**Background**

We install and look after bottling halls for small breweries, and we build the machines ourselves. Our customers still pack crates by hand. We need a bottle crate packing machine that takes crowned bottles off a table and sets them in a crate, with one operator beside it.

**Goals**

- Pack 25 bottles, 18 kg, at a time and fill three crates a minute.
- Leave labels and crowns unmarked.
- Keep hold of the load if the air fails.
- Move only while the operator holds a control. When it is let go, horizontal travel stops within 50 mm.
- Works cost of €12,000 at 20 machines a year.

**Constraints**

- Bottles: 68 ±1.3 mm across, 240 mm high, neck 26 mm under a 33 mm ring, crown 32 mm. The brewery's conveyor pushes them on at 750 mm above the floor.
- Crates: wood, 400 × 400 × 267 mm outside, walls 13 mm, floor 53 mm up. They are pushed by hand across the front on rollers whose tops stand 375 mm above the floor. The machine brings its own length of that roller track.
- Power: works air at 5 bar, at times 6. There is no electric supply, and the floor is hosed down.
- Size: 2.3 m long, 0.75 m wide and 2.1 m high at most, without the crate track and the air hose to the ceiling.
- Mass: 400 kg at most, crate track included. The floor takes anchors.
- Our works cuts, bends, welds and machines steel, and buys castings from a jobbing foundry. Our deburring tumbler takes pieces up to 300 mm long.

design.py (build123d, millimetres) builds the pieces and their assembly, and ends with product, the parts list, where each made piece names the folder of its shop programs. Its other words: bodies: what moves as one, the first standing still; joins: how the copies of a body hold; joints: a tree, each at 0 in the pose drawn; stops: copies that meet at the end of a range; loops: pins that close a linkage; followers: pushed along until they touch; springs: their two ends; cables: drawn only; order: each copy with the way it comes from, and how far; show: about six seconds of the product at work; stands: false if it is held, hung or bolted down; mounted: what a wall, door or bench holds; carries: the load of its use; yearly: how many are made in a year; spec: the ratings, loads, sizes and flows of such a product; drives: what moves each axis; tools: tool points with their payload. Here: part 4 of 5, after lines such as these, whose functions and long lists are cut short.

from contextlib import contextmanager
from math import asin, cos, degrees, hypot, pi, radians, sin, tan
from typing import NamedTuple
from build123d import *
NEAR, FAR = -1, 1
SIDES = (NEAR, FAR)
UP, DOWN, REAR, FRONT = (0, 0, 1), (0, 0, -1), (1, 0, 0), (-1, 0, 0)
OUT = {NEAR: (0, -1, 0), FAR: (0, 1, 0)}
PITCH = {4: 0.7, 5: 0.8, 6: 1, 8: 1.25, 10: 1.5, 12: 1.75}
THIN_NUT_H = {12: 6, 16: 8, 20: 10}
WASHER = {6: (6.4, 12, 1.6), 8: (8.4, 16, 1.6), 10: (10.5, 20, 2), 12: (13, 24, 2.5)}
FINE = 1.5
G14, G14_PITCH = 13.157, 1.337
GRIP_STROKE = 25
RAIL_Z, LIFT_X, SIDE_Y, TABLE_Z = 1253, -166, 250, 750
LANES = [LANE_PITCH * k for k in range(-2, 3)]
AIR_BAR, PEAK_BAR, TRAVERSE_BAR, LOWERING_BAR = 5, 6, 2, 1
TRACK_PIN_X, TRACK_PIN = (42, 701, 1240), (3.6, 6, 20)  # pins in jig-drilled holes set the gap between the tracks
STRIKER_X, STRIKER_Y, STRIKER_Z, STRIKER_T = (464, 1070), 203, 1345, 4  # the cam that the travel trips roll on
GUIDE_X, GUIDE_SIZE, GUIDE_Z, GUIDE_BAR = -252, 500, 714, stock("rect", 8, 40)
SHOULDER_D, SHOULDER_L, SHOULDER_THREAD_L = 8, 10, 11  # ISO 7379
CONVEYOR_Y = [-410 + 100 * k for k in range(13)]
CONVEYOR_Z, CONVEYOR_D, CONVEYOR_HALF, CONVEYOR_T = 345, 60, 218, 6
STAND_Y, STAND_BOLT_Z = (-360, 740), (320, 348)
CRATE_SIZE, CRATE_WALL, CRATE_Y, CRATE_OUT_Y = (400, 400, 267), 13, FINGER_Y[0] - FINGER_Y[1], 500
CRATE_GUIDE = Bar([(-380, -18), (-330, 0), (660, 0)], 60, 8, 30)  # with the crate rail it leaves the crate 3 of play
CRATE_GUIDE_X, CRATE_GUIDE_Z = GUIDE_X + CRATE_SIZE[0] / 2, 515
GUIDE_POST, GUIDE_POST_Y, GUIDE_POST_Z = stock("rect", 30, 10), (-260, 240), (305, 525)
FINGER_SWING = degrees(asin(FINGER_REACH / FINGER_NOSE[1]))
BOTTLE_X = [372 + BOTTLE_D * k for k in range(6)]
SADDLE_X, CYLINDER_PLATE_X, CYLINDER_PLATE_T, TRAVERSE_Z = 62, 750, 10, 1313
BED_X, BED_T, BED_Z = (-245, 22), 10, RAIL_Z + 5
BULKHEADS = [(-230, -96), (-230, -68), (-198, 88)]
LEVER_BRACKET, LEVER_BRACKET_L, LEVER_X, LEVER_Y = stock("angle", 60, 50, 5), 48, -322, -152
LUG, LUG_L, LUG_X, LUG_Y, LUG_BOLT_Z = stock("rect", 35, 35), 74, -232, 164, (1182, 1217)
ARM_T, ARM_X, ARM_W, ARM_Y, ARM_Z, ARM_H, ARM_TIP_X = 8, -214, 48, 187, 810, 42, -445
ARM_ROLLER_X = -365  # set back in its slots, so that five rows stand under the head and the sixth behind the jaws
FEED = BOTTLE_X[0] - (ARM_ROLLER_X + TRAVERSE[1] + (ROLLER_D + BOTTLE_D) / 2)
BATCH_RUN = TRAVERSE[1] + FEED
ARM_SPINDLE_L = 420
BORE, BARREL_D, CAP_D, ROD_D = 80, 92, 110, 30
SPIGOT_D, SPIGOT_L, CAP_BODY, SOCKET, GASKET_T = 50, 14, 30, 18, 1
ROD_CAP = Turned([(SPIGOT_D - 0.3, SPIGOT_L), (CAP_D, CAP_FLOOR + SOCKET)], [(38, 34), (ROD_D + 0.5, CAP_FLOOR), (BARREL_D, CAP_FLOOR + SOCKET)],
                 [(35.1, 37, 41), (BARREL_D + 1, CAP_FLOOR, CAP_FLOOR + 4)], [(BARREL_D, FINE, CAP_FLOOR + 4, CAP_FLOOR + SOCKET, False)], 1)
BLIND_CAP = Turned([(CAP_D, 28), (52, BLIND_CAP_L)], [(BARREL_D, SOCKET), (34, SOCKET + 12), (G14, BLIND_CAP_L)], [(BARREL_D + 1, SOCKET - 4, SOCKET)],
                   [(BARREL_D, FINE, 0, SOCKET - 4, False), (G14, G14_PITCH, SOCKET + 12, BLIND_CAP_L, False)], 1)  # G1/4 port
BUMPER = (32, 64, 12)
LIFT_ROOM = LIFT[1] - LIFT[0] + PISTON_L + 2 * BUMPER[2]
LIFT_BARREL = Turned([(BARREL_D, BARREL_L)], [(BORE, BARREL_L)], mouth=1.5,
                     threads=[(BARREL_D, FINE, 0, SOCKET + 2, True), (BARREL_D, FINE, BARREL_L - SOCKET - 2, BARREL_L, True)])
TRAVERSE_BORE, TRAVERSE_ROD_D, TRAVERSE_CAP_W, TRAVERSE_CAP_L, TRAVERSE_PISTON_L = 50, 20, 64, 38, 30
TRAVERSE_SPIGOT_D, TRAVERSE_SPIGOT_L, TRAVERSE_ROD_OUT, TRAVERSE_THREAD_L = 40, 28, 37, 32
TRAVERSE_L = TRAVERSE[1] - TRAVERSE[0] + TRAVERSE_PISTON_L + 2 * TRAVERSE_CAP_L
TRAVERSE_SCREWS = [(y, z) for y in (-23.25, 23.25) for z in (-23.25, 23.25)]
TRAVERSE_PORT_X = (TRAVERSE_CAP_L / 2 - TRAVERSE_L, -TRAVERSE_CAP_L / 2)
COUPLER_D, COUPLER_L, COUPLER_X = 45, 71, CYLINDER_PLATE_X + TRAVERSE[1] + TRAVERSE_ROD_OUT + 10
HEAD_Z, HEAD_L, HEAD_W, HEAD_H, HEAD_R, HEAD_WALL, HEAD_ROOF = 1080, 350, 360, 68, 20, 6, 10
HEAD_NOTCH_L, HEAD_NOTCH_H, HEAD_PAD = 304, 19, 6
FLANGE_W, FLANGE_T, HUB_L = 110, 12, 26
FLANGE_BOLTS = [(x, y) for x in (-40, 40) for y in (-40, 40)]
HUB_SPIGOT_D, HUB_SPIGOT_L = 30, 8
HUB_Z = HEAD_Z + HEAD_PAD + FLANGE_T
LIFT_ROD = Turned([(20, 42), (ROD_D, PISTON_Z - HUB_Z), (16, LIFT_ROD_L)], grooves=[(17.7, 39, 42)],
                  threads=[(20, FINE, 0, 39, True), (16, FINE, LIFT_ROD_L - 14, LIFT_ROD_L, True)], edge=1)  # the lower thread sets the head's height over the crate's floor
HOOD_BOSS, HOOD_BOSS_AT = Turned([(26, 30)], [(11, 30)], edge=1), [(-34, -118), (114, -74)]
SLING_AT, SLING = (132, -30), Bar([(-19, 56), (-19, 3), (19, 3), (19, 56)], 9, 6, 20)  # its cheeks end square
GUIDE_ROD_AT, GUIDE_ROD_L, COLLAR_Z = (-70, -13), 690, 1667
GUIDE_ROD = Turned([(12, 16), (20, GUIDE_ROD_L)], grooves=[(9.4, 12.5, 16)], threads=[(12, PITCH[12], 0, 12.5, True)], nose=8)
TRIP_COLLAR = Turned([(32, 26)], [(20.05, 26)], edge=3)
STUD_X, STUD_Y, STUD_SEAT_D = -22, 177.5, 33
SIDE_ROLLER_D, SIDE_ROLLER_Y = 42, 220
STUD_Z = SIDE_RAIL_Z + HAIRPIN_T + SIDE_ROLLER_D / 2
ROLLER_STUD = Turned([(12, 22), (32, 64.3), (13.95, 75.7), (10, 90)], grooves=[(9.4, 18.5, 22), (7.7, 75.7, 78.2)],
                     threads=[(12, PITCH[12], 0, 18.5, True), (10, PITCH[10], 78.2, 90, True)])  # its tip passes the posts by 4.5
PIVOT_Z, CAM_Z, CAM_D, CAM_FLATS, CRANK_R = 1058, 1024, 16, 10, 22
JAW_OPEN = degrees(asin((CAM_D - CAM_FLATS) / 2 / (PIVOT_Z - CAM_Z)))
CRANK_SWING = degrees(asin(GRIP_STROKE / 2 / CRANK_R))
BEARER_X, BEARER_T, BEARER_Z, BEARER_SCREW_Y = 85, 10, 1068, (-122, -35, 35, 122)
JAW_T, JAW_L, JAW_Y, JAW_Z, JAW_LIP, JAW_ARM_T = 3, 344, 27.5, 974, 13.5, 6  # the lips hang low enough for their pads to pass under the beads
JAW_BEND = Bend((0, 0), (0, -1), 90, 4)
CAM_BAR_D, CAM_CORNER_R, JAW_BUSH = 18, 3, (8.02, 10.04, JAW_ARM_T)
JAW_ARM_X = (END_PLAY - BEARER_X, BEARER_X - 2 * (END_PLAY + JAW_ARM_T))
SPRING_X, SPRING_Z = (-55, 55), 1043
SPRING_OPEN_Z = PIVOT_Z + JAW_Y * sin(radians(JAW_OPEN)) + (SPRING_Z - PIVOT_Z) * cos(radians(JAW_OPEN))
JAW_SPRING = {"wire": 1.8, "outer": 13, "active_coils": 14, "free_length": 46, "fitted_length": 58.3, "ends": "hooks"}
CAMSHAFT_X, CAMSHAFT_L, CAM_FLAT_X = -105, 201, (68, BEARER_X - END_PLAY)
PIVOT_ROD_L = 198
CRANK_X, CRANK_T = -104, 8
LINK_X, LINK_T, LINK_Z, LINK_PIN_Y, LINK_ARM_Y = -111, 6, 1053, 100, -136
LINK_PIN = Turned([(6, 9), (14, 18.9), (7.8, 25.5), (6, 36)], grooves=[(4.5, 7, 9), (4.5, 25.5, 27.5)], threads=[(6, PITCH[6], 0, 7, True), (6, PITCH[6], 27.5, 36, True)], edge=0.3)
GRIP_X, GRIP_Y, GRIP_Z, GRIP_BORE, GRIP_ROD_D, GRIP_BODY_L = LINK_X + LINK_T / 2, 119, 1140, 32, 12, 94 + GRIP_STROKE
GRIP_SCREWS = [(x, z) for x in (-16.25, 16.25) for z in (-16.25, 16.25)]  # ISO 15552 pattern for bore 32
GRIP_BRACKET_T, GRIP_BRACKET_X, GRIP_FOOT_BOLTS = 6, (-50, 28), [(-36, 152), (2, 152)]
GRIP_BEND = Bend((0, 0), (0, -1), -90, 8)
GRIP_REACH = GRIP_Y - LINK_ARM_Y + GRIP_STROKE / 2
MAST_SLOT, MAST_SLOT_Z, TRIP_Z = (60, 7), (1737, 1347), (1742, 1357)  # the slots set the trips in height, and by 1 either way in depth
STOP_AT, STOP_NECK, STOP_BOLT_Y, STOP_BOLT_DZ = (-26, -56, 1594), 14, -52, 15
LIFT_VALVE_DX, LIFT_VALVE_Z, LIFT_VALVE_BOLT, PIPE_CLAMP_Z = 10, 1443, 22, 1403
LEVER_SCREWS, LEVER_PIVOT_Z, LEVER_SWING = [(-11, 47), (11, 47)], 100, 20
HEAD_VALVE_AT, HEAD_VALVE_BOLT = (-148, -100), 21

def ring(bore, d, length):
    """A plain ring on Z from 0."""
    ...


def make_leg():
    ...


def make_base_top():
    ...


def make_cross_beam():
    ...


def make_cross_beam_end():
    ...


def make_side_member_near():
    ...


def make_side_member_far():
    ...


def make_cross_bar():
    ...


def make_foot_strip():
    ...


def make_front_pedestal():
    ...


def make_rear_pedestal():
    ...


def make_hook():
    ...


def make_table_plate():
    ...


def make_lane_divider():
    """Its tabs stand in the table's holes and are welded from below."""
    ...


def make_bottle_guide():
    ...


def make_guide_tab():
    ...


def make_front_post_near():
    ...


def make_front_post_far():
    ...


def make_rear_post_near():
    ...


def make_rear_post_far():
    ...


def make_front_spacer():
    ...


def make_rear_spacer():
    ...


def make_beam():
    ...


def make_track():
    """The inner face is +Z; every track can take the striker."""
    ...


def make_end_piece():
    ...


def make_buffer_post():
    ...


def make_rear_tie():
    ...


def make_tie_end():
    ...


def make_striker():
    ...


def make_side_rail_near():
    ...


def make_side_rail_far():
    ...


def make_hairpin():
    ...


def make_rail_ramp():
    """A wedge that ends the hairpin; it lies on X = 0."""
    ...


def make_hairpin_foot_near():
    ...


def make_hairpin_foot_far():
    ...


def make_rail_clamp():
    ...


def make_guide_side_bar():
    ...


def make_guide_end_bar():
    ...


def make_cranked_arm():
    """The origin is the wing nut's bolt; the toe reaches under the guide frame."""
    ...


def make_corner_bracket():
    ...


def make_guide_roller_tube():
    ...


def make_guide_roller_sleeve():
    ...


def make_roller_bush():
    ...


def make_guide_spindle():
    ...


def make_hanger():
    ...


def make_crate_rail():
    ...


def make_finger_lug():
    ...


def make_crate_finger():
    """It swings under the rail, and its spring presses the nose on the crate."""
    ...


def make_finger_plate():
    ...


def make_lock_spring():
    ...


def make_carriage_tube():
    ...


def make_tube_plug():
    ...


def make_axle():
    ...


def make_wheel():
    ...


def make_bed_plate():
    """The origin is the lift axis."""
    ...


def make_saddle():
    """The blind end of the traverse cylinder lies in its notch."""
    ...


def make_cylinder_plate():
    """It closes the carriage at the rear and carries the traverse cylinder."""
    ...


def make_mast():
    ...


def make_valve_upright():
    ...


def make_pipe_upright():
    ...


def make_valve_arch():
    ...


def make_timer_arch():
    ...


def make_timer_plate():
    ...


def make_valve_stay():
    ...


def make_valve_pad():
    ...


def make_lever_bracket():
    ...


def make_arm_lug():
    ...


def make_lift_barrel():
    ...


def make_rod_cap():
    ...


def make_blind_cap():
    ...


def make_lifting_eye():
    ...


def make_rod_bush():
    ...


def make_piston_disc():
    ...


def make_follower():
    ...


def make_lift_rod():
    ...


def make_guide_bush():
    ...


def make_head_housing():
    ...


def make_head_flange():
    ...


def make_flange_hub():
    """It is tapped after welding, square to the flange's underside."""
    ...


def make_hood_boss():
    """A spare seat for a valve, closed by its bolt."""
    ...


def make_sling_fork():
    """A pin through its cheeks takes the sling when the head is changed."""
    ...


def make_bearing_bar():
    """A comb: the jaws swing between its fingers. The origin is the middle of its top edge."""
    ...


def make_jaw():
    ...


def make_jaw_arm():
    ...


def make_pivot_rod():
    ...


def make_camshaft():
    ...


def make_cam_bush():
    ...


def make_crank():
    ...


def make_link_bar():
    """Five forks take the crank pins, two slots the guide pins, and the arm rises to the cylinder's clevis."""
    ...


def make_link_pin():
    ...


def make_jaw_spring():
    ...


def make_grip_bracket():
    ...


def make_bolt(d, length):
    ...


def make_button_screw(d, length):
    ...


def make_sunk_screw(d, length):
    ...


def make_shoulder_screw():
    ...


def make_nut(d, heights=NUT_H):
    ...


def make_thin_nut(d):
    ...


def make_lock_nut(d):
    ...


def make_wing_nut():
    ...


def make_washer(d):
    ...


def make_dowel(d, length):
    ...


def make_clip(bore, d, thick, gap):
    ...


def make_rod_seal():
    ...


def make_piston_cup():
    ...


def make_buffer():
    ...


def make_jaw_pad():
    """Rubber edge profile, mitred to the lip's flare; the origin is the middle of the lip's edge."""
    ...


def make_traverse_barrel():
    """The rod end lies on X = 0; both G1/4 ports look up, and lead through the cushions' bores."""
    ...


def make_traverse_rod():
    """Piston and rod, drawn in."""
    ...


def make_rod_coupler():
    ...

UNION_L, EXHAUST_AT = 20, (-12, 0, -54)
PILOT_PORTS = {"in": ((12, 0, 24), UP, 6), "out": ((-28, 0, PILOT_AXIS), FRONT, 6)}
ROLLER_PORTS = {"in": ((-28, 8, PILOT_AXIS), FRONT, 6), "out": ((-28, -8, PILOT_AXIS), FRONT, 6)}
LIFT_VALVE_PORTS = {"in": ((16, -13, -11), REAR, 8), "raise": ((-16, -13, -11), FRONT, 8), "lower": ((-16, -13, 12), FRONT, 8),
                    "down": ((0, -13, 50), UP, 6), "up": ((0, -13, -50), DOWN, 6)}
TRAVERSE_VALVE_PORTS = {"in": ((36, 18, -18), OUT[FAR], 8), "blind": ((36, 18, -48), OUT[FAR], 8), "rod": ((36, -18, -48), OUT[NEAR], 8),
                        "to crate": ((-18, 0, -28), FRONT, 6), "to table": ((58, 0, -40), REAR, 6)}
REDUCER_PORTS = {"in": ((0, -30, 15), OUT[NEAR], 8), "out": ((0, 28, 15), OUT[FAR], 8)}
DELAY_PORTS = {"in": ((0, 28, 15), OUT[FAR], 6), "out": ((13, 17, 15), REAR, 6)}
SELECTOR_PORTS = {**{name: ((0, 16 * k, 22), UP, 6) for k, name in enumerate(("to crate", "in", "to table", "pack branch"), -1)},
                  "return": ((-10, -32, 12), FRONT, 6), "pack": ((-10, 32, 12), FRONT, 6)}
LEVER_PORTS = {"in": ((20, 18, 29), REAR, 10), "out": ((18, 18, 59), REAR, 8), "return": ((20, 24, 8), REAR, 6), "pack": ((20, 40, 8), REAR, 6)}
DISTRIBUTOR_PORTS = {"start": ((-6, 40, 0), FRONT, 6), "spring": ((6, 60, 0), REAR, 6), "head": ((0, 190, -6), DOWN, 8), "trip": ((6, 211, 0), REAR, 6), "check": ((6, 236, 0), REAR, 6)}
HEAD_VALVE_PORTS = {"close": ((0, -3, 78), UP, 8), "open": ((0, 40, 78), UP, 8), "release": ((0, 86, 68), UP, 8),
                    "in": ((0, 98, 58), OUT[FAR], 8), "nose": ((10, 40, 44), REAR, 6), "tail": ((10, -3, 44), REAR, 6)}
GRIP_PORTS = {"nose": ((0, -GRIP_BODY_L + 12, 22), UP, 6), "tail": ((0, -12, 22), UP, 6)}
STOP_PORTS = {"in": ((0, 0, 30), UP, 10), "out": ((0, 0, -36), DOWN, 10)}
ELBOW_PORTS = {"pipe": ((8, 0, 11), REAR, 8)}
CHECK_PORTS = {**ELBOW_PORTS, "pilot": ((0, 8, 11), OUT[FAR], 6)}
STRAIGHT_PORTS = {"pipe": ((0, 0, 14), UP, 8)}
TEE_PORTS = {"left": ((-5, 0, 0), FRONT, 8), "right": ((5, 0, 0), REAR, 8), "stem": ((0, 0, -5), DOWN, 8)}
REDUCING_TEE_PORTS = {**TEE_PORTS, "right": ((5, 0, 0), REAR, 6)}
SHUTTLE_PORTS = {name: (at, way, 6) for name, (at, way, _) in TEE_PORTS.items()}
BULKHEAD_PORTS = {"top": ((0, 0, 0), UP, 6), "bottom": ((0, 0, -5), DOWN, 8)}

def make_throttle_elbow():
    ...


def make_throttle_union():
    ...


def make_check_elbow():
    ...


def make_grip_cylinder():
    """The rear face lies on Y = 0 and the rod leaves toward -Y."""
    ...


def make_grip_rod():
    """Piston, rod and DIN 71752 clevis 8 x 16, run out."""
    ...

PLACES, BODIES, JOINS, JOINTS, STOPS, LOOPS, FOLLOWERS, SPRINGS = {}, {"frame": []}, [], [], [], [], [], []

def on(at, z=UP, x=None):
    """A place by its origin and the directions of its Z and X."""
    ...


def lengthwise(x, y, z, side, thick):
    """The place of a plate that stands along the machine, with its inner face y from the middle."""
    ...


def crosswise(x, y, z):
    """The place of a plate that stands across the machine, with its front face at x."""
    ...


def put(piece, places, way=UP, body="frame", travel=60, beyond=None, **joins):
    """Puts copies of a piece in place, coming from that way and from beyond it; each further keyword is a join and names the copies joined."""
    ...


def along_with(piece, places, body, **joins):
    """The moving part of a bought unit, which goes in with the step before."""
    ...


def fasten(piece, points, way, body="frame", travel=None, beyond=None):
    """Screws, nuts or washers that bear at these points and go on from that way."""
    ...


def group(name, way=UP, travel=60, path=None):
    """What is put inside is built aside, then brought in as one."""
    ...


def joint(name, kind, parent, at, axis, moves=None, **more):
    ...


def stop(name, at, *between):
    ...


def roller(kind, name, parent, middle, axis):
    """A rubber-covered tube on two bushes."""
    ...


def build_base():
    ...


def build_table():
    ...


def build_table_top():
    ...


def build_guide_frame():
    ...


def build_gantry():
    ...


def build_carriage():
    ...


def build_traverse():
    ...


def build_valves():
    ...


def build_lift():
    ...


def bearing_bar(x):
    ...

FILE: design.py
def build_jaw_set():
    bearing_bar(-BEARER_X - BEARER_T)
    put("Pivot rod", [crosswise(LIFT_X - PIVOT_ROD_L / 2, y, PIVOT_Z) for y in LANES], REAR, "head")
    for k, y in enumerate(LANES, 1):
        cam, jaws = f"camshaft {k}", [f"far jaw {k}", f"near jaw {k}"]
        with group(f"jaw pair {k}", REAR, 400):
            for name, turn in zip(jaws, (0, 180)):
                swing = Pos(LIFT_X, y, PIVOT_Z) * Rot(0, 0, turn) * Rot(JAW_OPEN, 0, 0)
                wall = swing * on((0, JAW_Y, JAW_Z - PIVOT_Z), OUT[NEAR], REAR)
                with group(name, swing.y_axis.direction):  # TIG fillets
                    jaw = put("Jaw", wall, body=name)
                    arms = put("Jaw arm", [swing * crosswise(x, 0, 0) for x in JAW_ARM_X], -swing.y_axis.direction, name, weld=jaw)
                    for x, arm in zip(JAW_ARM_X, arms):
                        put("Jaw bush", swing * crosswise(x, 0, 0), REAR, name, 10, press=arm)
                    put("Jaw pad", wall * Pos(0, -JAW_BEND.radius - JAW_T / 2, JAW_LIP), -swing.y_axis.direction, name, glue=jaw)
                joint(name, "hinge", "head", swing.position, swing.x_axis.direction, range=[-JAW_OPEN, 0])
                FOLLOWERS.append({"joint": name, "between": [arms[0], f"Camshaft-{k}"], "toward": -1})
            shaft = put("Camshaft", crosswise(LIFT_X + CAMSHAFT_X, y, CAM_Z) * Rot(0, 0, 2 * CRANK_SWING), DOWN, cam, 80)
        hub = crosswise(LIFT_X + CRANK_X, y, CAM_Z) * Rot(0, 0, CRANK_SWING)
        crank = put("Crank", hub, FRONT, cam)
        across = hub * Rot(0, 0, CRANK_SWING) * on((-10, 0, CRANK_T / 2), REAR)
        put("Spring pin", across, -across.z_axis.direction, cam, 25, press=[crank, shaft])
        pin = hub * on((0, CRANK_R, CRANK_T), DOWN)
        put("Crank pin", pin, FRONT, cam, press=crank)
        joint(cam, "hinge", "head", (LIFT_X, y, CAM_Z), FRONT)
        LOOPS.append({"between": ["link", cam], "type": "slot", "at": [LIFT_X + GRIP_X, pin.position.Y, pin.position.Z], "axis": REAR, "along": UP})
        half = JAW_SPRING["fitted_length"] / 2
        for x in SPRING_X:
            spring = put("Jaw spring", on((LIFT_X + x, y - half, SPRING_OPEN_Z), OUT[FAR]), UP, "head", 0.5, [0, 400, 0])
            SPRINGS.append({"copy": spring, "from": [jaws[1], [LIFT_X + x, y - half, SPRING_OPEN_Z]], "to": [jaws[0], [LIFT_X + x, y + half, SPRING_OPEN_Z]]})
    with group("rear bearing bar", REAR, 100):
        bearing_bar(BEARER_X)
    for s in SIDES:
        for k, y in enumerate(LANES, 1):
            put("E-clip", on((LIFT_X + s * (BEARER_X + BEARER_T + 0.52), y, PIVOT_Z), (s, 0, 0), DOWN), UP, "head", 20, snap=f"Pivot rod-{k}")
    pins = [(s * LINK_PIN_Y, LINK_Z) for s in SIDES]
    root = LIFT_X - BEARER_X - BEARER_T + LINK_PIN.outside[0][1]
    put("Link pin", [on((root, *at), FRONT) for at in pins], FRONT, "head")  # with thread lock
    put("Link bar", crosswise(LIFT_X + LINK_X, -GRIP_STROKE / 2, LINK_Z), FRONT, "link", 80)
    fasten("Washer M6", [(root - LINK_PIN.outside[2][1], *at) for at in pins], FRONT, "head")
    fasten("Lock nut M6", [(root - LINK_PIN.outside[2][1] - WASHER[6][2], *at) for at in pins], FRONT, "head")


def build_head():
    body, x = "head", LIFT_X + GRIP_X
    with group("head", FRONT, 560):
        build_jaw_set()
        put("Head housing", Pos(LIFT_X, 0, HEAD_Z), UP, body, 150)
        fasten("Sunk screw M5x20", [(LIFT_X + s * (BEARER_X + BEARER_T / 2), y, HEAD_Z) for s in SIDES for y in BEARER_SCREW_Y], UP, body)
        put("Hood boss", [Pos(LIFT_X + dx, y, HEAD_Z) for dx, y in HOOD_BOSS_AT], UP, body)
        fasten("Bolt M10x40", [(LIFT_X + dx, y, HEAD_Z + HOOD_BOSS.outside[0][1]) for dx, y in HOOD_BOSS_AT], UP, body)
        with group("grip cylinder", UP, 90):
            case = put("Grip cylinder", Pos(x, GRIP_Y, GRIP_Z), body=body)
            ram = along_with("Grip rod", Pos(x, GRIP_Y, GRIP_Z), "link")
            put("Grip bracket", lengthwise(x, GRIP_Y, HEAD_Z + GRIP_BRACKET_T + GRIP_BEND.radius, FAR, GRIP_BRACKET_T), OUT[FAR], body)
            fasten("Bolt M6x16", [(x + dx, GRIP_Y + GRIP_BRACKET_T, GRIP_Z + dz) for dx, dz in GRIP_SCREWS], OUT[FAR], body)
        for end in (0, GRIP_STROKE):
            stop("grip", end, ram, case)
        fasten("Bolt M6x16", [(x + dx, y, HEAD_Z + GRIP_BRACKET_T) for dx, y in GRIP_FOOT_BOLTS], UP, body)
        put("Clevis shim", [on((x + s * LINK_T / 2, GRIP_Y - GRIP_REACH, GRIP_Z), (s, 0, 0)) for s in SIDES], UP, "link", 20)
        fasten("Bolt M8x30", [(x - 8, GRIP_Y - GRIP_REACH, GRIP_Z)], FRONT, "link")
        fasten("Lock nut M8", [(x + 8, GRIP_Y - GRIP_REACH, GRIP_Z)], REAR, "link")
        valve = Vector(LIFT_X + HEAD_VALVE_AT[0], HEAD_VALVE_AT[1], HEAD_Z)
        put("Head valve", Pos(valve), UP, body)
        put("Bolt M6x16", [Pos(valve + Vector(0, s * HEAD_VALVE_BOLT, 6)) for s in SIDES], UP, body, 17)
        for s, side in zip(SIDES, ("near", "far")):
            root = on((LIFT_X + STUD_X, s * (STUD_Y - ROLLER_STUD.outside[0][1]), STUD_Z), OUT[s], DOWN)
            put("Roller stud", root, OUT[s], body)  # with thread lock
            put("Side roller", on((LIFT_X + STUD_X, s * SIDE_ROLLER_Y, STUD_Z), OUT[s]), OUT[s], f"{side} side roller")
            put("Washer M10", root * Pos(0, 0, ROLLER_STUD.outside[2][1]), OUT[s], body)
            put("Lock nut M10", root * Pos(0, 0, ROLLER_STUD.outside[2][1] + WASHER[10][2]), OUT[s], body)
            joint(f"{side} side roller", "hinge", body, (LIFT_X + STUD_X, s * SIDE_ROLLER_Y, STUD_Z), OUT[FAR])
    fasten("Bolt M8x25", [(LIFT_X + dx, y, HUB_Z) for dx, y in FLANGE_BOLTS], UP, body)
    put("Sling fork", crosswise(LIFT_X + SLING_AT[0], SLING_AT[1], HEAD_Z), UP, body, 10, [1000, 0, 0])
    fasten("Bolt M8x16", [(LIFT_X + SLING_AT[0], SLING_AT[1], HEAD_Z + SLING.thick)], UP, body, 20, [1000, 0, 0])
    put("Guide rod", Pos(*GUIDE_ROD_AT, HEAD_Z + HEAD_PAD - GUIDE_ROD.outside[0][1]), UP, body, 820)  # with thread lock
    put("Trip collar", Pos(*GUIDE_ROD_AT, COLLAR_Z), UP, body, 220)
    fasten("Bolt M6x20", [(GUIDE_ROD_AT[0], GUIDE_ROD_AT[1] - 30, COLLAR_Z + TRIP_COLLAR.outside[0][1] / 2)], OUT[NEAR], body)


def build_roller_arms():
    body, middle = "carriage", Vector(ARM_ROLLER_X, 0, ARM_Z)
    for s, side in zip(SIDES, ("near", "far")):
        put(f"Roller arm {side}", lengthwise(ARM_X, ARM_Y, ARM_Z, s, ARM_T), OUT[s], body, 24, [-400, 0, 0])
        fasten("Nut M10", [(LUG_X, s * (LUG_Y + ARM_T), z) for z in LUG_BOLT_Z], OUT[s], body)
        if s == NEAR:
            with group("arm roller", OUT[FAR], 100):
                roller("Arm", "arm roller", body, middle, OUT[FAR])
                put("Arm spindle", on(middle - Vector(0, ARM_SPINDLE_L / 2, 0), OUT[FAR]), OUT[FAR], body, ARM_SPINDLE_L)
                for end in SIDES:
                    put("Thin nut M12", on(middle + Vector(0, end * ARM_Y, 0), OUT[-end]), OUT[end], body)
        fasten("Washer M12", [middle + Vector(0, s * (ARM_Y + ARM_T), 0)], OUT[s], body)
        fasten("Nut M12", [middle + Vector(0, s * (ARM_Y + ARM_T + WASHER[12][2]), 0)], OUT[s], body)


def build_conveyor():
    with group("crate conveyor", FRONT, 520):
        rollers = []
        for k, y in enumerate(CONVEYOR_Y, 1):
            put("Conveyor spindle", on((GUIDE_X, y, CONVEYOR_Z), REAR))
            rollers.append(along_with("Conveyor roller", on((GUIDE_X, y, CONVEYOR_Z), REAR), f"conveyor roller {k}"))
            joint(f"conveyor roller {k}", "hinge", "frame", (GUIDE_X, y, CONVEYOR_Z), REAR)
        for s in SIDES:
            put("Conveyor rail", crosswise(GUIDE_X + s * CONVEYOR_HALF - (s < 0) * CONVEYOR_T, 0, CONVEYOR_Z), (s, 0, 0))
            fasten("Nut M12", [(GUIDE_X + s * (CONVEYOR_HALF + CONVEYOR_T), y, CONVEYOR_Z) for y in CONVEYOR_Y], (s, 0, 0))
        put("Conveyor stand", [on((GUIDE_X, y, 0), OUT[NEAR], REAR) for y in STAND_Y], DOWN, travel=80)
        for s in SIDES:
            fasten("Bolt M8x16", [(GUIDE_X + s * CONVEYOR_HALF, y, z) for y in STAND_Y for z in STAND_BOLT_Z], (-s, 0, 0))
    with group("crate guide", path=[[0, 0, 80], [0, -1200, 0]]):
        guide = put("Crate guide", on((CRATE_GUIDE_X + CRATE_GUIDE.thick / 2, 0, CRATE_GUIDE_Z), UP, OUT[FAR]))
        put("Guide post", [on((GUIDE_X + CONVEYOR_HALF - GUIDE_POST["h"] / 2, y, GUIDE_POST_Z[0]), REAR, UP) for y in GUIDE_POST_Y], REAR, weld=guide)
    fasten("Bolt M8x16", [(GUIDE_X + CONVEYOR_HALF + CONVEYOR_T, y, z) for y in GUIDE_POST_Y for z in STAND_BOLT_Z], REAR)
    seat = (GUIDE_X, CRATE_Y, CONVEYOR_Z + CONVEYOR_D / 2)
    put("Crate", Pos(seat), OUT[NEAR], "crate", 480)
    # It stands on the rollers and is pushed by hand: up to the far finger's nose, and over it once it is full
    joint("crate", "slide", "frame", seat, OUT[FAR], range=[0, CRATE_OUT_Y - CRATE_Y], after={"near finger": FINGER_SWING, "far finger": FINGER_SWING}, lifts_off=True, comes_out=True)
    for x in BOTTLE_X:
        put("Bottle", [Pos(x, y, TABLE_Z) for y in LANES], REAR, "queue" if x == BOTTLE_X[-1] else "batch", 1100)
    joint("batch", "slide", "head", (BOTTLE_X[2], 0, JAW_Z), FRONT, range=[0, BATCH_RUN], lifts_off=True, comes_out=True)
    joint("queue", "slide", "frame", (BOTTLE_X[-1], 0, TABLE_Z), FRONT, range=[0, FEED], after={"batch": BATCH_RUN}, lifts_off=True, comes_out=True)


build_base()
build_table()
build_guide_frame()
build_gantry()
build_table_top()
build_carriage()
build_traverse()
build_lift()
build_head()
build_roller_arms()
build_valves()
build_conveyor()

# ---------------------------------------------------------------- Air lines

PORTS = {"Pilot valve": PILOT_PORTS, "Lift valve": LIFT_VALVE_PORTS, "Traverse valve": TRAVERSE_VALVE_PORTS, "Reducing valve": REDUCER_PORTS, "Delay valve": DELAY_PORTS,
         "Selector valve": SELECTOR_PORTS, "Shuttle valve": SHUTTLE_PORTS, "Lever valve": LEVER_PORTS, "Distributor": DISTRIBUTOR_PORTS, "Head valve": HEAD_VALVE_PORTS,
         "Grip cylinder": GRIP_PORTS, "Stop valve": STOP_PORTS, "Throttle elbow": ELBOW_PORTS, "Reducing elbow": ELBOW_PORTS, "Check elbow": CHECK_PORTS,
         "Throttle union": STRAIGHT_PORTS, "Roller valve": ROLLER_PORTS, "Tee": TEE_PORTS, "Reducing tee": REDUCING_TEE_PORTS, "Pilot tee": SHUTTLE_PORTS,
         "Bulkhead union": BULKHEAD_PORTS}
SELECTOR, LIFT_SHUTTLE, TRAVERSE_SHUTTLE = "Selector valve-1", "Shuttle valve-1", "Shuttle valve-2"
TOP_TRIP, BOTTOM_TRIP, START_BUTTON = (f"Pilot valve-{k}" for k in (1, 2, 3))
TABLE_TRIP, RAIL_TRIP, CRATE_TRIP = (f"Roller valve-{k}" for k in (1, 2, 3))
CHAMBERS = {"Throttle elbow-1": [CYLINDER_PLATE_X - TRAVERSE_L / 2, 18, TRAVERSE_Z], "Throttle union-1": [CYLINDER_PLATE_X - TRAVERSE_CAP_L - 20, 18, TRAVERSE_Z],
            "Reducing elbow-1": [LIFT_X, 28, BED_Z + CAP_BODY + LIFT_ROOM - 20], "Check elbow-1": [LIFT_X, 28, BED_Z + CAP_BODY + 20]}
COPPER, HOSE, SLEEVE_Z = "copper", "#9a9a96 rubber", 1470
SUPPLY_LOOP = [(-30, -58, 1905), (-75, -60, 1930), (-150, -62, 1905), (-218, -66, 1815), (-222, -72, 1745), (-180, -78, 1735), (-105, -82, 1786), (-28, -82, 1880),
               (36, -78, 2011), (84, -75, 2173)]


def mouth(copy, name):
    """The body, the place, the direction and the pipe size of a union."""
    piece, _, count = copy.rpartition("-")
    at, way, d = PORTS[piece][name]
    place = PLACES[piece][int(count) - 1] * on(Vector(at) + Vector(way) * UNION_L, way)
    return next(body for body, names in BODIES.items() if copy in names), place.position, place.z_axis.direction, d


def waypoint(body, *vectors):
    return [body, *([round(v, 2) for v in vector] for vector in vectors)]


def pipe(start, corners, end, radius=30):
    """Soft copper pipe from union to union, bent round the corners."""
    (body, first, out, d), (_, last, back, other) = mouth(*start), mouth(*end)
    assert d == other, "a pipe joins two unions of one size"
    points = [first, *map(Vector, corners), last]
    legs = [b - a for a, b in zip(points, points[1:])]
    shares = [0, *(tan(radians(a.get_angle(b)) / 2) for a, b in zip(legs, legs[1:])), 0]
    through = [waypoint(body, first, out)]
    for k in range(1, len(legs)):
        setback = shares[k] * min(radius, *((legs[j].length - 2) / (shares[j] + shares[j + 1]) for j in (k - 1, k)))
        through += [waypoint(body, points[k] + leg.normalized() * s * setback, leg.normalized()) for s, leg in ((-1, legs[k - 1]), (1, legs[k]))]
    return {"d": d, "finish": COPPER, "through": [*through, waypoint(body, last, -back)]}


def sleeved(line, above):
    """A pipe, and the rubber sleeve that covers it above that height."""
    return line, {"d": line["d"] + 4, "finish": HOSE, "through": [point for point in line["through"] if point[1][2] > above]}


def hose(start, upper, lower, end):
    """A slack hose from the carriage to the head."""
    (above, first, out, d), (below, last, back, _) = mouth(*start), mouth(*end)
    return {"d": d, "finish": HOSE, "through": [waypoint(above, first, out), *(waypoint(above, at) for at in upper), *(waypoint(below, at) for at in lower), waypoint(below, last, -back)]}


# The machine has no electrics. Supply: filtered plant air at 5 bar, about 35 l of free air a cycle, by the 18 mm hose, the stop valve and the lever valve.
# It moves only while the operator, who walks beside the near beam, holds the lever forward ("pack") or back ("return"). Let go, the lever springs upright
# and dumps supply and pilots: the traverse valve centres and shuts the air into both chambers, which stops the carriage within 40 mm and brakes the
# restart; the check elbow holds the head; the springs keep closed jaws closed.
#   grip      head valve, 5 bar: "close" is "pack" through the table trip, "release" comes from the bottom trip or the valve's own knob; it gives the signal "open"
#   lift      lift valve, 5 bar up and 1 bar down: its air spring raises. "Open" through the rail trip sets the empty head on the rails, and the delay valve
#             keeps it there 0.6 s while the jaws close. Over the crate it sinks only while the other hand holds the button, through the crate trip;
#             if the load lands on anything, letting the button go raises it again
#   traverse  traverse valve, 2 bar: the top trip, or "open" through the rail trip, pilots it through the selector valve, the way that the lever is held
#   infeed    the feed trip lies in the pilot line of the brewery's bottle conveyor, which so runs only while head and arm roller are down at the table
# The crate trip passes air when it is off the cam
AIR_LINES = [
    # the upper end of the supply hose goes on to the ceiling and doesn't ride with the carriage
    {"d": 18, "finish": HOSE, "through": [waypoint("carriage", (PLACES["Hose tail"][0] * Pos(0, 0, 22)).position, UP), *(waypoint("carriage", at) for at in SUPPLY_LOOP)]},
    pipe(("Stop valve-1", "out"), [(-26, -56, 1325), (-60, -152, 1320), (-235, -151, 1312), (-265, -129, 1306)], ("Lever valve-1", "in"), 36),
    pipe(("Reducing tee-1", "left"), [(8, -100, 1440), (-120, -165, 1432)], ("Lift valve-1", "in")),
    pipe(("Lift valve-1", "raise"), [(-270, -165, 1432), (-262, -70, 1448), (-240, 22, 1440), (-240, 22, 1335), (-166, 66, 1335)], ("Check elbow-1", "pipe"), 45),
    pipe(("Lift valve-1", "lower"), [(-270, -165, 1455), (-258, -70, 1468), (-225, 30, 1460), (-175, 62, 1455), (-112, 40, 1455), (-112, 40, 1755), (-98, -58, 1755),
                                     (-155.2, -61, 1755)], ("Reducing elbow-1", "pipe")),
    pipe(("Tee-1", "right"), [(270, -100, 1574), (349, -92, 1540), (349, -92, 1450)], ("Reducing valve-1", "in"), 50),
    pipe(("Reducing valve-1", "out"), [(349, 66, 1450), (254, 66, 1431)], ("Traverse valve-1", "in")),
    pipe(("Traverse valve-1", "blind"), [(254, 66, 1401), (250, 58, 1346), (143, 56, 1356)], ("Throttle elbow-1", "pipe")),
    pipe(("Traverse valve-1", "rod"), [(254, -72, 1401), (385, -82, 1385), (560, -70, 1400), (731, 0, 1411)], ("Throttle union-1", "pipe")),
    pipe(("Reducing tee-1", "right"), [(8, -100, 1762), (-45, -85, 1772), (-45, 56, 1790), (-24, 56, TRIP_Z[0])], (TOP_TRIP, "in")),
    pipe((TOP_TRIP, "out"), [(60, -13, TRIP_Z[0]), (60, 35, TRIP_Z[0]), (60, 35, 1490), (-72, 60, 1440), (-72, 60, 1333)], (TRAVERSE_SHUTTLE, "left")),
    pipe((SELECTOR, "to table"), [(-8, 76, 1350), (28, 60, 1368), (34, 30, 1430), (95, -72, 1408), (240, -78, 1416), (325, -78, 1412), (325, 0, 1409)], ("Traverse valve-1", "to table")),
    pipe((SELECTOR, "to crate"), [(-8, 44, 1380), (110, 30, 1392), (150, 0, 1421)], ("Traverse valve-1", "to crate")),
    pipe(("Lever valve-1", "return"), [(-120, -123, 1285), (-99, -60, 1270), (-99, 28, 1270)], (SELECTOR, "return")),
    pipe(("Lever valve-1", "pack"), [(-260, -107, 1285), (-260, -50, 1266), (-260, 106, 1266), (-90, 106, 1266), (-62, 92, 1270)], (SELECTOR, "pack")),
    pipe((SELECTOR, "pack branch"), [(-8, 92, 1388), (-58, 86, 1388), (-58, 86, STRIKER_Z)], (TABLE_TRIP, "in")),
    pipe((TABLE_TRIP, "out"), [(-42, 86, STRIKER_Z), (-42, 86, 1301), (-99, 30, 1301), (-99, -90, 1301), (*BULKHEADS[0], 1301)], ("Bulkhead union-1", "top")),
    pipe(("Bulkhead union-2", "top"), [(*BULKHEADS[1], 1303), (-254, -30, 1303), (-252, 37, 1303), (-250, 38, 1478), (-128, 76, 1478), (-128, 104, 1290), (420, 104, 1290),
                                       (460, 86, 1300), (460, 86, STRIKER_Z)], (RAIL_TRIP, "in"), 40),
    pipe(("Pilot tee-1", "left"), [(410, 74, STRIKER_Z), (300, 60, 1333)], (TRAVERSE_SHUTTLE, "right")),
    pipe(("Pilot tee-1", "right"), [(523, 74, STRIKER_Z), (523, 32, 1354), (425, 32, 1354), (405, 80, 1395), (405, 80, 1450)], ("Delay valve-1", "in")),
    pipe((CRATE_TRIP, "out"), [(544, 45, STRIKER_Z), (520, 7, 1450)], (LIFT_SHUTTLE, "right")),
    pipe((LIFT_SHUTTLE, "stem"), [(471, 7, 1500), (462, 7, 1717), (180, 22, 1726), (165, -30, 1722), (72, -45, 1727), (62, -113, 1735), (-120, -125, 1724),
                                  (-198, -165, 1700)], ("Lift valve-1", "down"), 40),
    pipe(("Distributor-1", "spring"), [(-272, -51, 1309), (-258, -113, 1296), (-160, -113, 1296), (-160, -165, 1292), (-198, -165, 1312)], ("Lift valve-1", "up")),
    *sleeved(pipe(("Distributor-1", "trip"), [(-264, 100, 1309), (-240, 152, 1316), (-222, 158, 1355), (-222, 158, 1480), (-240, 158, 1608), (-174, 158, 1586), (-90, 158, 1594),
                                              (-24, 100, 1594), (-24, 100, TRIP_Z[1])], (BOTTOM_TRIP, "in"), 21), SLEEVE_Z),
    *sleeved(pipe(("Distributor-1", "check"), [(-274, 125, 1309), (-255, 175, 1305), (-194, 172, 1305), (-194, 158, 1365), (-194, 158, 1512), (-92, 158, 1572), (-100, 66, 1572),
                                               (-100, 66, 1273)], ("Check elbow-1", "pilot"), 60), SLEEVE_Z),
    pipe((BOTTOM_TRIP, "out"), [(59, -13, TRIP_Z[1]), (59, -13, 1403), (-15, 20, 1403), (-75, 88, 1403), (-75, 88, 1490), (-230, 85, 1490), (-230, 88, 1380), (*BULKHEADS[2], 1325)], ("Bulkhead union-3", "top"), 36),
    pipe(("Distributor-1", "start"), [(-368, -71, 1309), (-400, -80, 1322), (-420, -95, 1358), (-458, -112, 1358)], (START_BUTTON, "in"), 21),
    pipe((START_BUTTON, "out"), [(-458, 64, 1291), (-360, 110, 1280), (490, 110, 1280), (528, 86, 1295), (528, 86, STRIKER_Z)], (CRATE_TRIP, "in")),
    pipe(("Head valve-1", "nose"), [(-222, -60, 1124), (-280, -45, 1205), (-274, 12, 1205)], ("Grip cylinder-1", "nose")),
    pipe(("Head valve-1", "tail"), [(-225, -103, 1124), (-232, 10, 1106), (-316, 100, 1098), (-316, 107, 1205), (-274, 107, 1205)], ("Grip cylinder-1", "tail")),
    hose(("Bulkhead union-1", "bottom"), [(-216, -100, 1200), (-244, -108, 1176), (-285, -122, 1188)], [(-335, -128, 1202), (-398, -122, 1196), (-428, -108, 1214), (-402, -98, 1240), (-342, -101, 1206)],
         ("Head valve-1", "close")),
    hose(("Bulkhead union-2", "bottom"), [(-222, -62, 1200), (-255, -72, 1182), (-305, -82, 1198)], [(-365, -84, 1192), (-422, -76, 1203), (-416, -64, 1244), (-345, -60, 1243)],
         ("Head valve-1", "open")),
    hose(("Bulkhead union-3", "bottom"), [(-222, 83, 1209), (-270, 74, 1233), (-328, 84, 1222), (-342, 140, 1205), (-345, 190, 1190), (-372, 190, 1165), (-366, 130, 1165)], [(-356, 70, 1172), (-330, 16, 1212)], ("Head valve-1", "release")),
    hose(("Distributor-1", "head"), [(-350, 95, 1240), (-385, 165, 1210), (-390, 176, 1163)], [(-390, 122, 1145), (-390, 58, 1157), (-390, 7, 1198), (-365, 20, 1235), (-325, 60, 1190)],
         ("Head valve-1", "in")),
]

# ---------------------------------------------------------------- Pieces

STEEL, WHITE, DARK = "mild steel S235", "#ecebe4 paint", "#45464a paint"
MADE = {
    ("cast iron", WHITE): ["Leg", "Base top"],
    (STEEL, WHITE): ["Cross beam", "Cross beam end", "Foot strip", "Front pedestal", "Rear pedestal", "Cross bar", "Hook", "Buffer post",
                     "Bottle guide", "Guide tab", "Guide side bar", "Guide end bar", "Cranked arm", "Corner bracket", "Front spacer", "Rear spacer", "Front post near",
                     "Front post far", "Rear post near", "Rear post far", "Side rail near", "Side rail far", "Beam", "Hairpin", "Hairpin foot near", "Hairpin foot far",
                     "Rail clamp", "Rail ramp", "Feed stay", "End piece", "Rear tie", "Tie end", "Carriage tube", "Tube plug", "Bed plate", "Saddle", "Mast", "Valve upright",
                     "Pipe upright", "Valve arch", "Timer arch", "Timer plate", "Valve stay", "Valve pad", "Lever bracket", "Arm lug", "Cylinder plate",
                     "Stop valve bracket", "Roller arm near", "Roller arm far"],
    ("structural steel S355", WHITE): ["Axle", "Side member near", "Side member far"],
    ("structural steel S355", "zinc steel"): ["Supply pipe"],
    (STEEL, DARK): ["Hanger", "Crate rail", "Finger lug", "Crate finger", "Finger plate", "Crate guide", "Guide post", "Sling fork", "Conveyor rail", "Conveyor stand"],
    ("stainless steel 304", "steel"): ["Table plate", "Lane divider"],
    (STEEL, "zinc steel"): ["Guide roller tube", "Arm roller tube", "Head flange", "Flange hub", "Grip bracket", "Rod cap", "Blind cap", "Lifting eye", "Striker"],
    ("structural steel S355", "nickel"): ["Lift barrel"],
    ("steel C45", "zinc steel"): ["Track", "Wheel"],
    ("steel C45", "chrome"): ["Lift rod", "Traverse rod", "Guide rod"],
    ("stainless steel 303", "stainless steel"): ["Guide spindle", "Arm spindle", "Pivot rod", "Roller stud", "Trip collar"],
    ("stainless steel 304", "stainless steel"): ["Bearing bar", "Jaw", "Jaw arm", "Crank", "Link bar", "Jaw spring", "Lock spring"],
    ("stainless steel 420", "stainless steel"): ["Camshaft"],
    ("phosphor bronze", "bronze"): ["Rod bush", "Guide bush", "Cam bush", "Piston disc", "Side roller", "Roller bush", "Link pin"],
    ("aluminium 6061-T6", "aluminium"): ["Follower", "Hood boss"],
    ("aluminium A356", "aluminium"): ["Head housing"],
    ("rubber NBR", "#77756f rubber"): ["Guide roller sleeve", "Arm roller sleeve"],
    ("copper", "copper"): ["Riser pipe", "Link pipe", "Nipple"],
}
STANDARDS = {"Bolt": "ISO4017", "Button screw": "ISO7380", "Sunk screw": "ISO10642", "Nut": "ISO4032", "Thin nut": "ISO4035", "Lock nut": "ISO7040",
             "Wing nut": "DIN315", "Washer": "ISO7089"}


def thread(d, start, way, length, male=False, pitch=0):
    return {"male": male, "d": d, "pitch": pitch or PITCH[d], "from": list(start), "to": list(Vector(start) + Vector(way) * length)}


def bought(name, material, finish, grams, *threads, **more):
    return {"bought": name, "material": material, "finish": finish, "grams": grams, **({"threads": threads} if threads else {}), **more}


def brassware(name, grams, *threads):
    return bought(name, "brass", "nickel", grams, *threads)


PILOT_VALVE = "3/2 plunger pilot valve G1/8, spring return, 10 bar"
ROLLER_VALVE = "3/2 roller plunger valve G1/8, normally shut or open, switches at 2.5 of 8 mm, spring return, 10 bar"
LEVER_VALVE = "three-position lever valve G3/8, spring centred and dumping in the middle, with a pilot outlet for each side, 10 bar"
STOP_VALVE = "needle stop valve G3/8 with packed gland, 16 bar"
GRIP_CYLINDER = "double-acting air cylinder, bore 32, stroke 25, with long rod and clevis, 10 bar"
TRAVERSE_CYLINDER = "double-acting air cylinder ISO 15552, bore 50, stroke 600, adjustable air cushions at both ends, 10 bar"
CONVEYOR_ROLLER = "gravity conveyor roller 60 x 420 on ball bearings, M12 spindle"
PORT_THREAD = thread(G14, (0, 0, 0), DOWN, 9, True, G14_PITCH)
PIECES = {name: {"folder": name.lower().replace(" ", "_"), "material": material, "finish": finish} for (material, finish), names in MADE.items() for name in names}
PIECES |= {name: {"bought": f"{STANDARDS[kind]} {size}", "finish": "zinc steel"} for name in PLACES for kind, _, size in [name.rpartition(" ")] if kind in STANDARDS}
PIECES |= {
    "Bearing outer ring": {"bought": "BEARING 6202"},
    "Bearing inner ring": {"bought": "BEARING 6202"},
    "E-clip": {"bought": "DIN6799 6"},
    "Crank pin": {"bought": "ISO2338 6x14"},
    "Clevis shim": bought("shim ring DIN 988 8 x 14 x 1", "steel", "steel", 0.8),
    "Thick washer": bought("washer DIN 7349 5.3 x 15 x 2", "steel", "zinc steel", 2.4),
    "Piston nut": bought("all-metal self-locking thin nut M16 x 1.5", "steel", "zinc steel", 19, thread(16, (0, 0, 0), UP, THIN_NUT_H[16], pitch=FINE)),
    "Spring pin": bought("spring pin ISO 8752 3 x 20", "spring steel", "blackened steel", 1),
    "Track pin": bought("spring pin ISO 8752 6 x 20", "spring steel", "blackened steel", 3),
    "Shoulder screw": bought("shoulder screw ISO 7379 8 x 10, M6", "steel", "blackened steel", 11, thread(6, (0, 0, -SHOULDER_L), DOWN, SHOULDER_THREAD_L, True)),
    "Jaw bush": bought("wrapped bush ISO 3547 8 x 10 x 6, bronze backed, PTFE lined", "bronze", "bronze", 1.4),
    "Bore circlip": bought("circlip DIN 472 35 x 1.5", "spring steel", "blackened steel", 3, flexible=True),
    "Shaft circlip": bought("circlip DIN 471 15 x 1", "spring steel", "blackened steel", 1, flexible=True),
    "Rod seal": {"bought": "ORING 30x3", "material": "rubber NBR"},
    "Wiper": bought("rod wiper 30 x 38 x 4", "rubber NBR", "black rubber", 2),
    "Cap gasket": bought("flat fibre gasket 81 x 90 x 1", "fibre", "brown", 2),
    "Piston cup": bought("piston cup seal 80 x 16 x 10", "rubber NBR", "black rubber", 24),
    "Jaw pad": bought("NBR edge profile 7 x 7 for 3 mm sheet, 336 long", "rubber NBR", "grey rubber", 13),
    "Buffer": bought("rubber buffer 25 x 30 with M6 x 18 stud", "rubber NR", "black rubber", 26, thread(6, (0, 0, 0), DOWN, 18, True)),
    "Piston bumper": bought("rubber buffer ring 32 x 64 x 12, 60 Shore A", "rubber NBR", "black rubber", 35),
    "Pilot valve": brassware(PILOT_VALVE, 230),
    "Pilot plunger": bought(PILOT_VALVE, "steel", "steel", 17),
    "Roller valve": bought(ROLLER_VALVE, "aluminium", "aluminium", 140),
    "Roller plunger": bought(ROLLER_VALVE, "steel", "steel", 35),
    "Lift valve": brassware("5/2 air-piloted reversing valve G1/4 with air spring, inlet and exhaust throttles, 10 bar", 700,
                            *[thread(6, (-LIFT_VALVE_DX, 0, s * LIFT_VALVE_BOLT), OUT[NEAR], 13) for s in SIDES]),
    "Traverse valve": bought("5/3 air-piloted valve G1/4, spring centred, closed centre, top mounting, 10 bar", "brass", DARK, 950, thread(8, (0, 0, 0), DOWN, 13),
                             thread(G14, EXHAUST_AT, REAR, 10, pitch=G14_PITCH)),

    "Head valve": brassware("5/2 air-piloted valve G1/8 with two throttles, a signal port and a hand knob, 10 bar", 850),
    "Reducing valve": brassware(f"in-line pressure reducing valve, preset to {TRAVERSE_BAR} bar, for 8 mm pipe", 220, thread(6, (0, 0, 0), UP, 10)),
    "Delay valve": brassware("air off-delay valve G1/8, one-way throttle and chamber, 10 bar", 220, thread(6, (0, 0, 0), UP, 10)),
    "Selector valve": brassware("5/2 valve with two air pilots, a branch union on one pilot, for 6 mm pipe, 10 bar", 340),
    "Shuttle valve": brassware("shuttle valve for 6 mm pipe, 10 bar", 55),
    "Lever valve": brassware(LEVER_VALVE, 850, thread(G14, (0, 36, 32), OUT[NEAR], 12, pitch=G14_PITCH),
                             *[thread(5, (x, y - LEVER_BRACKET["wall"], 0), UP, 10) for x, y in LEVER_SCREWS]),
    "Valve lever": bought(LEVER_VALVE, "steel", "chrome", 45, thread(8, (0, 0, 68), UP, 12, True)),
    "Ball knob": bought("ball knob DIN 319 28, M8", "bakelite", "black plastic", 15, thread(8, (0, 0, 0), UP, 15)),
    "Distributor": brassware("air distributor pipe G1/4, three outlets", 280, thread(G14, (0, 0, 0), OUT[NEAR], 10, True, G14_PITCH)),
    "Stop valve": brassware(STOP_VALVE, 380, thread(20, (0, -STOP_NECK, 0), OUT[NEAR], 20, True, FINE)),
    "Stop valve stem": brassware(STOP_VALVE, 32, thread(5, (0, -89, 0), OUT[NEAR], 8, True)),
    "Handwheel": bought("valve handwheel 60, square 5.5", "aluminium", "aluminium", 30),
    "Hose tail": brassware("hose coupling for 10 mm pipe, with ferrule", 35),
    "Throttle elbow": brassware("swivel elbow R1/4 with exhaust throttle and soft start, for 8 mm pipe", 55, PORT_THREAD),
    "Throttle union": brassware("straight union R1/4 with exhaust throttle and soft start, for 8 mm pipe", 50, PORT_THREAD),
    "Reducing elbow": brassware(f"swivel elbow R1/4 with pressure reducer set to {LOWERING_BAR} bar and free return, for 8 mm pipe", 55, PORT_THREAD),
    "Check elbow": brassware("swivel elbow R1/4 with pilot-operated check valve, for 8 mm pipe", 65, PORT_THREAD),
    "Tee": brassware("compression tee for 8 mm pipe", 45),
    "Reducing tee": brassware("compression tee for 8, 8 and 6 mm pipe", 42),
    "Pilot tee": brassware("compression tee for 6 mm pipe", 36),
    "Bulkhead union": brassware("bulkhead union M12, 6 mm pipe to hose", 35, thread(12, (0, 0, 0), DOWN, 12, True)),
    "Pipe clamp": bought("twin pipe clamp for 6 mm pipe, M6", "aluminium", "aluminium", 24, thread(6, (0, 0, 0), UP, 12)),
    "Grip cylinder": bought(GRIP_CYLINDER, "aluminium", "aluminium", 550, *[thread(6, (x, 0, z), OUT[NEAR], 14) for x, z in GRIP_SCREWS]),
    "Grip rod": bought(GRIP_CYLINDER, "steel", "chrome", 250),
    "Traverse barrel": bought(TRAVERSE_CYLINDER, "aluminium", DARK, 2900, *[thread(8, (0, y, z), FRONT, 16) for y, z in TRAVERSE_SCREWS],
                              *[thread(G14, (x, 0, TRAVERSE_CAP_W / 2), DOWN, 12, pitch=G14_PITCH) for x in TRAVERSE_PORT_X]),
    "Traverse rod": bought(TRAVERSE_CYLINDER, "steel", "chrome", 1900, thread(16, (TRAVERSE_ROD_OUT, 0, 0), REAR, TRAVERSE_THREAD_L, True, FINE)),
    "Rod coupler": bought("self-aligning rod coupler M16 x 1.5, floats 2 mm and 4 degrees each way", "steel", "zinc steel", 550,
                          thread(16, (0, 0, 0), UP, TRAVERSE_THREAD_L, pitch=FINE), thread(16, (0, 0, COUPLER_L), UP, TRAVERSE_THREAD_L, True, FINE)),
    "Conveyor roller": bought(CONVEYOR_ROLLER, "steel", "blackened steel", 1250),
    "Conveyor spindle": bought(CONVEYOR_ROLLER, "steel", "blackened steel", 650, *[thread(12, (0, 0, s * CONVEYOR_HALF), (0, 0, s), 21, True) for s in SIDES]),
    "Crate": bought("wooden crate for 25 bottles", "pine", "pine", 4200, prop=True),
    "Bottle": bought("filled beer bottle with crown cap", "glass", "#24140a plastic", 720, prop=True),
}
for name, shape in (("Rod cap", ROD_CAP), ("Blind cap", BLIND_CAP), ("Lift barrel", LIFT_BARREL), ("Lift rod", LIFT_ROD), ("Guide rod", GUIDE_ROD),
                    ("Roller stud", ROLLER_STUD), ("Link pin", LINK_PIN)):
    PIECES[name]["threads"] = [thread(d, (0, 0, a), UP, b - a, male, pitch) for d, pitch, a, b, male in shape.threads]
PIECES["Flange hub"]["threads"] = [thread(20, (0, 0, 0), UP, HUB_SPIGOT_L + HUB_L, pitch=FINE)]
PIECES["Bearing bar"]["threads"] = [thread(6, (s * LINK_PIN_Y, LINK_Z - BEARER_Z, 0), UP, BEARER_T) for s in SIDES]
PIECES["Head housing"]["threads"] = [thread(12, (GUIDE_ROD_AT[0] - LIFT_X, GUIDE_ROD_AT[1], HEAD_PAD), DOWN, 16),
                                     *[thread(12, (STUD_X, s * STUD_Y, STUD_Z - HEAD_Z), OUT[-s], 22) for s in SIDES]]


def copies(name, piece):
    return [place * piece for place in PLACES[name]]


def thrust(bore, rod_d, bar):
    """Newtons on the rod side of a piston."""
    return round(pi / 4 * (bore ** 2 - rod_d ** 2) * bar / 10)


if __name__ == "__main__":
    assembly = Compound(children=[
        *copies("Leg", make_leg()),  # Leg
        *copies("Base top", make_base_top()),  # Base top
        *copies("Cross beam", make_cross_beam()),  # Cross beam
        *copies("Cross beam end", make_cross_beam_end()),  # Cross beam end
        *copies("Bolt M6x16", make_bolt(6, 16)),  # Bolt M6x16
        *copies("Sunk screw M10x50", make_sunk_screw(10, 50)),  # Sunk screw M10x50
        *copies("Foot strip", make_foot_strip()),  # Foot strip
        *copies("Front pedestal", make_front_pedestal()),  # Front pedestal
        *copies("Rear pedestal", make_rear_pedestal()),  # Rear pedestal
        *copies("Cross bar", make_cross_bar()),  # Cross bar
        *copies("Side member near", make_side_member_near()),  # Side member near
        *copies("Side member far", make_side_member_far()),  # Side member far
        *copies("Hook", make_hook()),  # Hook
        *copies("Bolt M10x20", make_bolt(10, 20)),  # Bolt M10x20
        *copies("Guide side bar", make_guide_side_bar()),  # Guide side bar
        *copies("Guide end bar", make_guide_end_bar()),  # Guide end bar
        *copies("Cranked arm", make_cranked_arm()),  # Cranked arm
        *copies("Washer M10", make_washer(10)),  # Washer M10
        *copies("Bolt M10x35", make_bolt(10, 35)),  # Bolt M10x35
        *copies("Wing nut M10", make_wing_nut()),  # Wing nut M10
        *copies("Hanger", make_hanger()),  # Hanger
        *copies("Bolt M10x30", make_bolt(10, 30)),  # Bolt M10x30
        *copies("Nut M10", make_nut(10)),  # Nut M10
        *copies("Crate rail", make_crate_rail()),  # Crate rail
        *copies("Finger lug", make_finger_lug()),  # Finger lug
        *copies("Crate finger", make_crate_finger()),  # Crate finger
        *copies("Washer M8", make_washer(8)),  # Washer M8
        *copies("Shoulder screw", make_shoulder_screw()),  # Shoulder screw
        *copies("Bolt M6x20", make_bolt(6, 20)),  # Bolt M6x20
        *copies("Finger plate", make_finger_plate()),  # Finger plate
        *copies("Button screw M5x10", make_button_screw(5, 10)),  # Button screw M5x10
        *copies("Lock spring", make_lock_spring()),  # Lock spring
        *copies("Button screw M5x35", make_button_screw(5, 35)),  # Button screw M5x35
        *copies("Bolt M8x16", make_bolt(8, 16)),  # Bolt M8x16
        *copies("Corner bracket", make_corner_bracket()),  # Corner bracket
        *copies("Guide roller tube", make_guide_roller_tube()),  # Guide roller tube
        *copies("Guide roller sleeve", make_guide_roller_sleeve()),  # Guide roller sleeve
        *copies("Roller bush", make_roller_bush()),  # Roller bush
        *copies("Guide spindle", make_guide_spindle()),  # Guide spindle
        *copies("Bolt M6x12", make_bolt(6, 12)),  # Bolt M6x12
        *copies("Button screw M4x12", make_button_screw(4, 12)),  # Button screw M4x12
        *copies("Bolt M10x40", make_bolt(10, 40)),  # Bolt M10x40
        *copies("Front spacer", make_front_spacer()),  # Front spacer
        *copies("Rear spacer", make_rear_spacer()),  # Rear spacer
        *copies("Front post near", make_front_post_near()),  # Front post near
        *copies("Rear post near", make_rear_post_near()),  # Rear post near
        *copies("Side rail near", make_side_rail_near()),  # Side rail near
        *copies("Bolt M10x25", make_bolt(10, 25)),  # Bolt M10x25
        *copies("Beam", make_beam()),  # Beam
        *copies("Track", make_track()),  # Track
        *copies("Track pin", ring(*TRACK_PIN)),  # Track pin
        *copies("Button screw M8x20", make_button_screw(8, 20)),  # Button screw M8x20
        *copies("Sunk screw M10x40", make_sunk_screw(10, 40)),  # Sunk screw M10x40
        *copies("Hairpin", make_hairpin()),  # Hairpin
        *copies("Rail ramp", make_rail_ramp()),  # Rail ramp
        *copies("Hairpin foot near", make_hairpin_foot_near()),  # Hairpin foot near
        *copies("Rail clamp", make_rail_clamp()),  # Rail clamp
        *copies("Bolt M8x30", make_bolt(8, 30)),  # Bolt M8x30
        *copies("Nut M8", make_nut(8)),  # Nut M8
        *copies("Nut M6", make_nut(6)),  # Nut M6
        *copies("Front post far", make_front_post_far()),  # Front post far
        *copies("Rear post far", make_rear_post_far()),  # Rear post far
        *copies("Side rail far", make_side_rail_far()),  # Side rail far
        *copies("Hairpin foot far", make_hairpin_foot_far()),  # Hairpin foot far
        *copies("Table plate", make_table_plate()),  # Table plate
        *copies("Lane divider", make_lane_divider()),  # Lane divider
        *copies("Bottle guide", make_bottle_guide()),  # Bottle guide
        *copies("Guide tab", make_guide_tab()),  # Guide tab
        *copies("Bolt M8x20", make_bolt(8, 20)),  # Bolt M8x20
        *copies("Carriage tube", make_carriage_tube()),  # Carriage tube
        *copies("Tube plug", make_tube_plug()),  # Tube plug
        *copies("Axle", make_axle()),  # Axle
        *copies("Bed plate", make_bed_plate()),  # Bed plate
        *copies("Saddle", make_saddle()),  # Saddle
        *copies("Mast", make_mast()),  # Mast
        *copies("Valve upright", make_valve_upright()),  # Valve upright
        *copies("Pipe upright", make_pipe_upright()),  # Pipe upright
        *copies("Valve arch", make_valve_arch()),  # Valve arch
        *copies("Timer arch", make_timer_arch()),  # Timer arch
        *copies("Timer plate", make_timer_plate()),  # Timer plate
        *copies("Valve stay", make_valve_stay()),  # Valve stay
        *copies("Valve pad", make_valve_pad()),  # Valve pad
        *copies("Lever bracket", make_lever_bracket()),  # Lever bracket
        *copies("Arm lug", make_arm_lug()),  # Arm lug
        *copies("Wheel", make_wheel()),  # Wheel
        *copies("Bearing outer ring", ring(21.6, 35, 11)),  # Bearing outer ring
        *copies("Bearing inner ring", ring(15, 21.4, 11)),  # Bearing inner ring
        *copies("Bore circlip", make_clip(31, 37, 1.5, 6)),  # Bore circlip
        *copies("Shaft circlip", make_clip(14.3, 19, 1, 3)),  # Shaft circlip
        *copies("Bolt M10x55", make_bolt(10, 55)),  # Bolt M10x55
        *copies("End piece", make_end_piece()),  # End piece
        *copies("Buffer post", make_buffer_post()),  # Buffer post
        *copies("Buffer", make_buffer()),  # Buffer
        *copies("Sunk screw M8x30", make_sunk_screw(8, 30)),  # Sunk screw M8x30
        *copies("Rod cap", make_rod_cap()),  # Rod cap
        *copies("Rod seal", make_rod_seal()),  # Rod seal
        *copies("Rod bush", make_rod_bush()),  # Rod bush
        *copies("Wiper", ring(ROD_D, 38, 4)),  # Wiper
        *copies("Cap gasket", ring(BORE + 1, BARREL_D - 2, GASKET_T)),  # Cap gasket
        *copies("Traverse barrel", make_traverse_barrel()),  # Traverse barrel
        *copies("Traverse rod", make_traverse_rod()),  # Traverse rod
        *copies("Rod coupler", make_rod_coupler()),  # Rod coupler
        *copies("Thin nut M16x1.5", make_thin_nut(16)),  # Thin nut M16x1.5
        *copies("Follower", make_follower()),  # Follower
        *copies("Piston bumper", ring(*BUMPER)),  # Piston bumper
        *copies("Piston cup", make_piston_cup()),  # Piston cup
        *copies("Piston disc", make_piston_disc()),  # Piston disc
        *copies("Piston nut", make_thin_nut(16)),  # Piston nut
        *copies("Blind cap", make_blind_cap()),  # Blind cap
        *copies("Throttle elbow", make_throttle_elbow()),  # Throttle elbow
        *copies("Throttle union", make_throttle_union()),  # Throttle union
        *copies("Cylinder plate", make_cylinder_plate()),  # Cylinder plate
        *copies("Thin nut M20x1.5", make_thin_nut(20)),  # Thin nut M20x1.5
        *copies("Rear tie", make_rear_tie()),  # Rear tie
        *copies("Tie end", make_tie_end()),  # Tie end
        *copies("Bolt M10x16", make_bolt(10, 16)),  # Bolt M10x16
        *copies("Striker", make_striker()),  # Striker
        *copies("Lift barrel", make_lift_barrel()),  # Lift barrel
        *copies("Lift rod", make_lift_rod()),  # Lift rod
        *copies("Lifting eye", make_lifting_eye()),  # Lifting eye
        *copies("Reducing elbow", make_throttle_elbow()),  # Reducing elbow
        *copies("Check elbow", make_check_elbow()),  # Check elbow
        *copies("Guide bush", make_guide_bush()),  # Guide bush
        *copies("Head flange", make_head_flange()),  # Head flange
        *copies("Flange hub", make_flange_hub()),  # Flange hub
        *copies("Bearing bar", make_bearing_bar()),  # Bearing bar
        *copies("Cam bush", make_cam_bush()),  # Cam bush
        *copies("Pivot rod", make_pivot_rod()),  # Pivot rod
        *copies("Camshaft", make_camshaft()),  # Camshaft
        *copies("Crank", make_crank()),  # Crank
        *copies("Spring pin", ring(1.8, 3, 20)),  # Spring pin
        *copies("Crank pin", make_dowel(6, 14)),  # Crank pin
        *copies("Jaw", make_jaw()),  # Jaw
        *copies("Jaw arm", make_jaw_arm()),  # Jaw arm
        *copies("Jaw bush", ring(*JAW_BUSH)),  # Jaw bush
        *copies("Jaw pad", make_jaw_pad()),  # Jaw pad
        *copies("Jaw spring", make_jaw_spring()),  # Jaw spring
        *copies("E-clip", make_clip(6, 12, 0.7, 5.2)),  # E-clip
        *copies("Link pin", make_link_pin()),  # Link pin
        *copies("Link bar", make_link_bar()),  # Link bar
        *copies("Washer M6", make_washer(6)),  # Washer M6
        *copies("Lock nut M6", make_lock_nut(6)),  # Lock nut M6
        *copies("Head housing", make_head_housing()),  # Head housing
        *copies("Hood boss", make_hood_boss()),  # Hood boss
        *copies("Sling fork", make_sling_fork()),  # Sling fork
        *copies("Sunk screw M5x20", make_sunk_screw(5, 20)),  # Sunk screw M5x20
        *copies("Grip cylinder", make_grip_cylinder()),  # Grip cylinder
        *copies("Grip rod", make_grip_rod()),  # Grip rod
        *copies("Grip bracket", make_grip_bracket()),  # Grip bracket
